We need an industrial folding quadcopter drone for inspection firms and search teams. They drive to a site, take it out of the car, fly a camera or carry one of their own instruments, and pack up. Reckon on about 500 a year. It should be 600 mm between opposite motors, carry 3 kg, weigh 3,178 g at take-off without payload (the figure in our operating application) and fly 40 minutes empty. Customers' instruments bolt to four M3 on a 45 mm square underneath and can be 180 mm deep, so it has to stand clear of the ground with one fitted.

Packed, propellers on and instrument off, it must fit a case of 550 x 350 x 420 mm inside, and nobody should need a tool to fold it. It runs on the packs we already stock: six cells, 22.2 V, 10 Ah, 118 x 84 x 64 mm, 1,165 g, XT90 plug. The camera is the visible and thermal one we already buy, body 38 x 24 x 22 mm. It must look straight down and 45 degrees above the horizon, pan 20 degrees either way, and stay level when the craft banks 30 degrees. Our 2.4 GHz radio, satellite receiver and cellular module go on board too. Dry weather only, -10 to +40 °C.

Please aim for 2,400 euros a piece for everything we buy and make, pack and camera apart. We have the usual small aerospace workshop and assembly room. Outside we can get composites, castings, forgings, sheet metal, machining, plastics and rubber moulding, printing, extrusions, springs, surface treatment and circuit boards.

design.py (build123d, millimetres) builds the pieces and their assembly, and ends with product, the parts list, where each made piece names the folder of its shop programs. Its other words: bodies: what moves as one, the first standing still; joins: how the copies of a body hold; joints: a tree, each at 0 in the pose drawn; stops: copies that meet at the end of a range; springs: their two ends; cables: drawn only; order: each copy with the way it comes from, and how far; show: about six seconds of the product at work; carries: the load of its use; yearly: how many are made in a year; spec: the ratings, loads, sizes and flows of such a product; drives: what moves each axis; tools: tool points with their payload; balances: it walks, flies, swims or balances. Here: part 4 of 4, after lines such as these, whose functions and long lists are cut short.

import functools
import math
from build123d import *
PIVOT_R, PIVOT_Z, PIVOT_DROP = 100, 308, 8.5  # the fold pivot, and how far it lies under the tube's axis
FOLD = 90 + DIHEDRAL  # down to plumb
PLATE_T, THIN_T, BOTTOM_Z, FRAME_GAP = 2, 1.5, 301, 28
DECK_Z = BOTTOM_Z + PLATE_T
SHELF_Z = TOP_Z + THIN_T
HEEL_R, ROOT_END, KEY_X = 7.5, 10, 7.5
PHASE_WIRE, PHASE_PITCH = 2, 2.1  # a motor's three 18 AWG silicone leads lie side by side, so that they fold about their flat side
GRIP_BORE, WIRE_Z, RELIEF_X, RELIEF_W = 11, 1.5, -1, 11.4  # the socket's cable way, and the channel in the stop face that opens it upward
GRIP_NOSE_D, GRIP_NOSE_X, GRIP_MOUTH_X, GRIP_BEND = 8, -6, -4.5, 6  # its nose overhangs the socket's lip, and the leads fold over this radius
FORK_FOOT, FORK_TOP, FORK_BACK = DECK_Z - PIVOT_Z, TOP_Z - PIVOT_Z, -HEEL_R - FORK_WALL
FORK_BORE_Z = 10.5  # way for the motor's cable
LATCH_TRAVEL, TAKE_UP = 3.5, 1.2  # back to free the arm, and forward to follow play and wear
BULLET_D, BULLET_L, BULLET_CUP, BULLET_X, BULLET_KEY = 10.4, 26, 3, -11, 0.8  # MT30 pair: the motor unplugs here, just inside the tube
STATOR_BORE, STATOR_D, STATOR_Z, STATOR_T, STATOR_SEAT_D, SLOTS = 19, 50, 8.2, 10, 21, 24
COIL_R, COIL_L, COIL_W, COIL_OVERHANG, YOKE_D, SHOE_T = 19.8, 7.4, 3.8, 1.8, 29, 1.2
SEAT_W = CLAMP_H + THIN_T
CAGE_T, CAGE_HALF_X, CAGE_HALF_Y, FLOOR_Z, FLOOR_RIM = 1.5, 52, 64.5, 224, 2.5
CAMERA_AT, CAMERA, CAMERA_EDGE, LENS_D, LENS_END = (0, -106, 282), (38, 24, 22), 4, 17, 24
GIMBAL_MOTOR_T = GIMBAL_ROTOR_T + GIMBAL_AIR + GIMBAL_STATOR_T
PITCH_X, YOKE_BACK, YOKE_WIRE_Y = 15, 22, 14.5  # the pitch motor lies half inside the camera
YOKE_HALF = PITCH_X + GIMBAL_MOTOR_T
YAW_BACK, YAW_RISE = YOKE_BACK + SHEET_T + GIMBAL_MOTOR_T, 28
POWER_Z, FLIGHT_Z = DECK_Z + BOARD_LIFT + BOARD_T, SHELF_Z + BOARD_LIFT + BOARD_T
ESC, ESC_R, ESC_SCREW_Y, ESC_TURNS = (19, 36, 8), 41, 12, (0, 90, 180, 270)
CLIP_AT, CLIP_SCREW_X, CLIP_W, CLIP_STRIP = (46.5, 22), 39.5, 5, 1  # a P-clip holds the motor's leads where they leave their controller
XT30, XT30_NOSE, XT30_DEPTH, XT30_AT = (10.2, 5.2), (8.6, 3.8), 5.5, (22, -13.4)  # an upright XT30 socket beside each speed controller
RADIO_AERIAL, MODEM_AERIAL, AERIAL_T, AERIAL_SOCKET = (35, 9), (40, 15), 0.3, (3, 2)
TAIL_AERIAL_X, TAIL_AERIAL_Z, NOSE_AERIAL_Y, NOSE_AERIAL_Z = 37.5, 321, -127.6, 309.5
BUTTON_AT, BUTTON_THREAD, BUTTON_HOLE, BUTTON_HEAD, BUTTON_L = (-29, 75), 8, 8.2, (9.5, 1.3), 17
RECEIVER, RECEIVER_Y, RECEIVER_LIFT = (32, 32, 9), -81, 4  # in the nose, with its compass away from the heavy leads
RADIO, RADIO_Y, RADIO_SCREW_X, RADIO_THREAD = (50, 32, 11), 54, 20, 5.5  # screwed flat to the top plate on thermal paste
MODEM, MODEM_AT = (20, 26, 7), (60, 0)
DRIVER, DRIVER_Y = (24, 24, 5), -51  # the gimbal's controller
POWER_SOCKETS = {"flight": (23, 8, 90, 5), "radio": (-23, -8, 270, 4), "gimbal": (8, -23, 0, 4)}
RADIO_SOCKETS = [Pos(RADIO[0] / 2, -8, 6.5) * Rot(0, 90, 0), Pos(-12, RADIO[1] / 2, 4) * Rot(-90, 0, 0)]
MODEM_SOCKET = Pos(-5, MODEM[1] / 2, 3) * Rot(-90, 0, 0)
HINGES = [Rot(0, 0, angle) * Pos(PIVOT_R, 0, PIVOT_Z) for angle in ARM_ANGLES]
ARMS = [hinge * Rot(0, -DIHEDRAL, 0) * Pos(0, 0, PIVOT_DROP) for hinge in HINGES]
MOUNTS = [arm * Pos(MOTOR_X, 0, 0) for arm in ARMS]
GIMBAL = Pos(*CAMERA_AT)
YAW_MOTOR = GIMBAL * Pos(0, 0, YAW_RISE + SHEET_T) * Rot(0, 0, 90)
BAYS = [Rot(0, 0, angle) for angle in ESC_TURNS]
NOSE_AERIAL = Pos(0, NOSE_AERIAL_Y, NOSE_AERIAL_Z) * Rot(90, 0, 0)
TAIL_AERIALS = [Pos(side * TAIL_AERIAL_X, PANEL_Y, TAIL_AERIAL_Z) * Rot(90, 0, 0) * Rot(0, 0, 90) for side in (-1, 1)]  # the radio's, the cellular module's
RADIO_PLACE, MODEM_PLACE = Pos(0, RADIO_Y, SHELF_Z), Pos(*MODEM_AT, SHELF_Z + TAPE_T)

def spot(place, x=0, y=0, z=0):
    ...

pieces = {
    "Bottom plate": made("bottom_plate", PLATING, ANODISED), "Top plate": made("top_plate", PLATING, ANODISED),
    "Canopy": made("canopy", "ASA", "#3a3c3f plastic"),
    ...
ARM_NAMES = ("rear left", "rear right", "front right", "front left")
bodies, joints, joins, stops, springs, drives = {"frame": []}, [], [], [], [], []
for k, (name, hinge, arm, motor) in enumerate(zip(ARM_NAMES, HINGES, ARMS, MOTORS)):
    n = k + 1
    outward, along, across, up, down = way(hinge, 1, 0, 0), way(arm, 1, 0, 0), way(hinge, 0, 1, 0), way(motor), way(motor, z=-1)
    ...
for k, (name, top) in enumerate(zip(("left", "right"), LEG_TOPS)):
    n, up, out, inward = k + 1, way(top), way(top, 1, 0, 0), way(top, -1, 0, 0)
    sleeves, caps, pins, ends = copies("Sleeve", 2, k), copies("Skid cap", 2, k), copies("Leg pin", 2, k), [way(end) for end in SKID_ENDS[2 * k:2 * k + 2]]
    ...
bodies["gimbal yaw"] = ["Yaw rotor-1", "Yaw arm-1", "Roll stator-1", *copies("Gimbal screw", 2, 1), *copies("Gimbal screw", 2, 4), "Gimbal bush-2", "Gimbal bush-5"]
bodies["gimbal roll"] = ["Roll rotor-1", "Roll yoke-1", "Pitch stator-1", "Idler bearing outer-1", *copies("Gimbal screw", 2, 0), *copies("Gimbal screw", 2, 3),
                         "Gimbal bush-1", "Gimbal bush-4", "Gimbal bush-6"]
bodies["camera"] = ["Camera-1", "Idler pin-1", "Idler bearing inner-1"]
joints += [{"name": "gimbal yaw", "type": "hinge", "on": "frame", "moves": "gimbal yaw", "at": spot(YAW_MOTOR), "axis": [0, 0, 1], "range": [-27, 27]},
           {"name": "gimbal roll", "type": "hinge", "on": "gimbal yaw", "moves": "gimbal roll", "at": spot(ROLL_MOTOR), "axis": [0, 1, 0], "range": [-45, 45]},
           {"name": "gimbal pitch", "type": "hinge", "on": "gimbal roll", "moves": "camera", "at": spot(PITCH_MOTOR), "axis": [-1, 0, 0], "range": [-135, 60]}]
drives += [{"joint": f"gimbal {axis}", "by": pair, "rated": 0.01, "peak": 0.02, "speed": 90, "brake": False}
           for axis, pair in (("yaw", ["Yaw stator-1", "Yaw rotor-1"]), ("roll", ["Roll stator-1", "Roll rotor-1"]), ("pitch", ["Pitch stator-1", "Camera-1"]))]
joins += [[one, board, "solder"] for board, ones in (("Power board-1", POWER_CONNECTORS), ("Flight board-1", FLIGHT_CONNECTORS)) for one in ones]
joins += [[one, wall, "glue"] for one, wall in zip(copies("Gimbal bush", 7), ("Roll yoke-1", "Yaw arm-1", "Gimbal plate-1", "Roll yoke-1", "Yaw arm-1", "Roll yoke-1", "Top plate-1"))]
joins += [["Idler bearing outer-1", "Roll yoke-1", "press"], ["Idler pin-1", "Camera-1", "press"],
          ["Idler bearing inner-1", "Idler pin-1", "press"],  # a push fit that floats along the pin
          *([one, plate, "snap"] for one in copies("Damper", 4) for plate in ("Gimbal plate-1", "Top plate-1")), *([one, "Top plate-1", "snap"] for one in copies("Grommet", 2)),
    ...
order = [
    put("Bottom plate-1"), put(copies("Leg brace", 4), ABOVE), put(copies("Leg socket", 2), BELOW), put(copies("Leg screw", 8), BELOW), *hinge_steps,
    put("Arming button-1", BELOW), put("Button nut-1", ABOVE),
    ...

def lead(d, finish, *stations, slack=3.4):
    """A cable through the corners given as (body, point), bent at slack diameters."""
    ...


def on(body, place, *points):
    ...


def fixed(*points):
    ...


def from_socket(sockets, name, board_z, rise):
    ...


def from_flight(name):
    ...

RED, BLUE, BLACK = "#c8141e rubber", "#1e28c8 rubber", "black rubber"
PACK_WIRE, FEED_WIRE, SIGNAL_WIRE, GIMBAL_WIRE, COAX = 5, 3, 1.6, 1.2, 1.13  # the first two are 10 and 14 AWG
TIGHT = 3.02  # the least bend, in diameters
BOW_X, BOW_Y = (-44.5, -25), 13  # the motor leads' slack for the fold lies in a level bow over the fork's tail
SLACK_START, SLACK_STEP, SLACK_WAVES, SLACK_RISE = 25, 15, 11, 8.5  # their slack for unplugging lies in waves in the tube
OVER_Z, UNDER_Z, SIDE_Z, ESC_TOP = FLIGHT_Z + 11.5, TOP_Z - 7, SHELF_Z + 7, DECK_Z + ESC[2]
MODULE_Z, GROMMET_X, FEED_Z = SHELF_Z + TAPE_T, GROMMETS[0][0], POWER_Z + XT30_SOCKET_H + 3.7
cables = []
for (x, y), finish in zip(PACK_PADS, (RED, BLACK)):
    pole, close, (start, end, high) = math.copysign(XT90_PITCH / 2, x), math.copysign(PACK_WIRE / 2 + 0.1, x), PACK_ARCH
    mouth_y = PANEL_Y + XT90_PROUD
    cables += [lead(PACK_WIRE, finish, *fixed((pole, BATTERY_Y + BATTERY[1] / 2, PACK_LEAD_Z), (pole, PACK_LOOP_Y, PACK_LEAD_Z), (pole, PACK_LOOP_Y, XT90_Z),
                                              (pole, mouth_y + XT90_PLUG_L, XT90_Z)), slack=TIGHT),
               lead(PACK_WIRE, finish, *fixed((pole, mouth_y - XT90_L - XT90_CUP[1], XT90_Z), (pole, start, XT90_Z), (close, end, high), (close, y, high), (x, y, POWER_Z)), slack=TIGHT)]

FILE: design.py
for k, (name, bay, hinge, arm, mount) in enumerate(zip(ARM_NAMES, BAYS, HINGES, ARMS, MOUNTS)):
    side, lane = (1 if k < 2 else -1), (2.6 if k in (1, 2) else -2.6)
    for pole, finish in zip((1, -1), (RED, BLACK)):
        y = XT30_AT[1] + pole * (FEED_WIRE + 0.1) / 2
        cables.append(lead(FEED_WIRE, finish, *on("frame", bay, (XT30_AT[0] + XT30[1] / 2, y, FEED_Z), (ESC_R + 5.5, y, FEED_Z), (ESC_R + 5.5, y, ESC_TOP))))
    for phase, finish in zip((-1, 0, 1), (BLACK, RED, BLUE)):
        o, end, low = phase * PHASE_PITCH, BULLET_X + BULLET_L, DECK_Z + CLIP_STRIP + PHASE_WIRE / 2
        x, inner, outer = CLIP_AT[0] - o, BOW_X[0] - o, BOW_X[1] + o
        y = (PIVOT_R + inner) * math.sqrt(2) - x
        bow = [(inner, BOW_Y + o), (outer, BOW_Y + o), (outer, o), (FORK_BACK, o)]
        waves = [(SLACK_START + step * SLACK_STEP, o, -SLACK_RISE * (-1) ** step) for step in range(SLACK_WAVES)]
        cables.append(lead(PHASE_WIRE, finish, *on("frame", bay, (x, ESC[1] / 2, low), (x, y, low), (x, y, PIVOT_Z + FORK_BORE_Z)), *on("frame", hinge, *[(*p, FORK_BORE_Z) for p in bow]),
                           *on(f"{name} arm", arm, (GRIP_NOSE_X, o, WIRE_Z), (ROOT_END, o, WIRE_Z), *waves),
                           *on(f"{name} arm", mount, (BULLET_X - 5, o, 0), (BULLET_X + BULLET_CUP, o, 0)), slack=TIGHT))
        cables.append(lead(PHASE_WIRE, finish, *on(f"{name} arm", mount, (end - BULLET_CUP, o, 2), (end + 2, o, 2), (end + 9, o, 5.5),
                                                   (34, o, 5.5), (34, o, SEAT_W + 3.4), (23, o, SEAT_W + 3.4), (COIL_R - 1, o, SEAT_W + STATOR_Z - COIL_OVERHANG))))
    x, y, _ = spot(bay, ESC_R + 8.5, -7.5)
    cables.append(lead(SIGNAL_WIRE, "white rubber", *fixed(*from_flight(f"motor {k + 1}"), (side * GROMMET_X, lane, OVER_Z), (side * GROMMET_X, lane, UNDER_Z), (x, y, UNDER_Z), (x, y, ESC_TOP))))
cables += [lead(SIGNAL_WIRE, finish, *fixed(*points)) for finish, points in (
    (RED, [*from_flight("power"), (GROMMET_X, 0, OVER_Z), (GROMMET_X, 0, UNDER_Z), *from_socket(POWER_SOCKETS, "flight", POWER_Z, UNDER_Z)[::-1]]),
    (BLACK, [*from_flight("button"), (2.6 - GROMMET_X, 0, OVER_Z), (2.6 - GROMMET_X, 0, UNDER_Z + 2.5), (*BUTTON_AT, UNDER_Z + 2.5), (*BUTTON_AT, BOTTOM_Z + BUTTON_L)]),
    (BLACK, [*from_flight("receiver"), (0, RECEIVER_Y + 14.5, OVER_Z), (0, RECEIVER_Y + 14.5, SHELF_Z + RECEIVER_LIFT + RECEIVER[2] - 4)]),
    (BLACK, [*from_flight("radio"), (0, RADIO_Y - 12, OVER_Z), (0, RADIO_Y - 12, SHELF_Z + RADIO[2] - 2.5)]),
    (BLACK, [*from_flight("modem"), (MODEM_AT[0] - 7, -10, OVER_Z - 3), (MODEM_AT[0] - 7, -10, MODULE_Z + MODEM[2])]),
    (BLACK, [*from_flight("gimbal"), (-8, DRIVER_Y + 8, OVER_Z), (-8, DRIVER_Y + 8, MODULE_Z + DRIVER[2])]),
    (RED, [*from_socket(POWER_SOCKETS, "radio", POWER_Z, UNDER_Z - 2), (-GROMMET_X - 2.6, 0, UNDER_Z - 2), (-GROMMET_X - 2.6, 0, SIDE_Z), (-47, RADIO_Y, SIDE_Z), (-RADIO[0] / 2, RADIO_Y, SIDE_Z)]),
    (RED, [*from_socket(POWER_SOCKETS, "gimbal", POWER_Z, UNDER_Z + 3), (43, -12, UNDER_Z + 3), (GROMMET_X + 2.6, 0, UNDER_Z + 3), (GROMMET_X + 2.6, 0, SIDE_Z),
           (46, DRIVER_Y, MODULE_Z + 2.5), (DRIVER[0] / 2, DRIVER_Y, MODULE_Z + 2.5)]),
    (BLUE, [(-DRIVER[0] / 2, DRIVER_Y, MODULE_Z + 2.5), (-49, DRIVER_Y, MODULE_Z + 2.5), (-49, RADIO_Y - 8, MODULE_Z + 2.5), (-RADIO[0] / 2, RADIO_Y - 8, MODULE_Z + 2.5)]))]


def from_aerial_socket(module, socket, run):
    return [spot(module * socket, z=AERIAL_SOCKET[1] + reach) for reach in (0, run)]


def to_aerial(place, x, y):
    """Along the foil's face, from a point beside it to its middle."""
    return [spot(place, *point, AERIAL_T + COAX / 2) for point in ((x, y), (0, 0))]


nose_run, nose_feed = from_aerial_socket(RADIO_PLACE, RADIO_SOCKETS[0], 4.5), to_aerial(NOSE_AERIAL, 27, 0)
cables += [lead(COAX, "grey rubber", *fixed(*points)) for points in (
    [*nose_run, (nose_run[1][0], -60, nose_run[1][2]), (nose_feed[0][0], -114, SHELF_Z + 3), (nose_feed[0][0], -114, NOSE_AERIAL_Z), *nose_feed],
    [*from_aerial_socket(RADIO_PLACE, RADIO_SOCKETS[1], 9), *to_aerial(TAIL_AERIALS[0], 0, -12)],
    [*from_aerial_socket(MODEM_PLACE, MODEM_SOCKET, 30), (20, 84, SHELF_Z + 4), *to_aerial(TAIL_AERIALS[1], 0, 12)])]


def down_the_yaw(lane, x, y):
    """From the gimbal's controller, under the receiver, to the bush in the top plate."""
    low, front = SHELF_Z + 2, RECEIVER_Y - RECEIVER[1] / 2
    return fixed((lane, DRIVER_Y - DRIVER[1] / 2, low), (lane, front, low), (x, CAMERA_AT[1] + y, low + 2.5))


def along_the_yaw_arm(x, y, side):
    return on("gimbal yaw", GIMBAL, (x, y, YAW_RISE - 4.5), (x, 14, YAW_RISE - 4.5), (side * 11, YAW_BACK - 4, YAW_RISE - 4.5), (side * 11, YAW_BACK - 4, 0),
              (side * 11, YAW_BACK + 6.5, 0), (side * 0.7, YAW_BACK + 6.5, 0))


cables += [lead(GIMBAL_WIRE, BLACK, *down_the_yaw(11.2, 0, -1.1), *on("frame", YAW_MOTOR, (-1.1, 0, GIMBAL_MOTOR_T - 1))),
           lead(GIMBAL_WIRE, BLACK, *down_the_yaw(-9.8, -0.8, 0.6), *along_the_yaw_arm(-0.8, 0.6, -1), *on("gimbal yaw", GIMBAL, (-0.7, YAW_BACK - 1, 0))),
           lead(GIMBAL_WIRE, BLACK, *down_the_yaw(9.8, 0.8, 0.6), *along_the_yaw_arm(0.8, 0.6, 1),
                *on("gimbal roll", GIMBAL, (0.7, YOKE_BACK - 4.3, 0), (YOKE_HALF + 6.5, YOKE_WIRE_Y, 0), (YOKE_HALF + 6.5, 0, 0)), *on("camera", GIMBAL, (PITCH_X + 1, 0, 0)))]


def spin(turns):
    return {f"{name} rotor": (-360 if k % 2 else 360) * turns for k, name in enumerate(ARM_NAMES)}


def stowed(blades, latch, fold):
    moves = {f"{name} {joint}": value for name in ARM_NAMES for joint, value in (("latch", latch), ("fold", fold))}
    return moves | {f"{name} blade {side}": blades * sign * (-1 if k % 2 else 1) for k, name in enumerate(ARM_NAMES) for side, sign in zip("AB", (1, -1))}


product = {
    "name": "Folding industrial quadcopter, 600 mm",
    "yearly": 500,
    "pieces": pieces, "bodies": bodies, "joins": joins, "joints": joints, "stops": stops, "springs": springs, "drives": drives, "cables": cables, "order": order,
    "tools": [{"on": "Cage floor-1", "at": [0, 0, FLOOR_Z], "payload_kg": 3}],
    "balances": True,
    "show": [{"move": spin(3) | {"gimbal yaw": 25, "gimbal pitch": -45, "gimbal roll": 20}, "seconds": 1.2, "steady": True},
             {"move": spin(6) | {"gimbal yaw": -25, "gimbal pitch": -90, "gimbal roll": -20}, "seconds": 1.2, "steady": True},
             {"move": spin(9) | {"gimbal yaw": 0, "gimbal pitch": 0, "gimbal roll": 0}, "seconds": 1.2, "steady": True},
             {"move": stowed(75, LATCH_TRAVEL, 0), "seconds": 0.7}, {"move": stowed(75, LATCH_TRAVEL, FOLD), "seconds": 1},
             {"move": stowed(75, LATCH_TRAVEL, 0), "seconds": 1}, {"move": stowed(0, 0, 0), "seconds": 0.7}],
    "carries": [{"on": ["Cage floor-1"], "newtons": 30}],
    "spec": {"grams": 3178, "volts": 22.2, "run_hours": 0.67, "mates": [["Cage floor-1", "holes 45"]]},
}
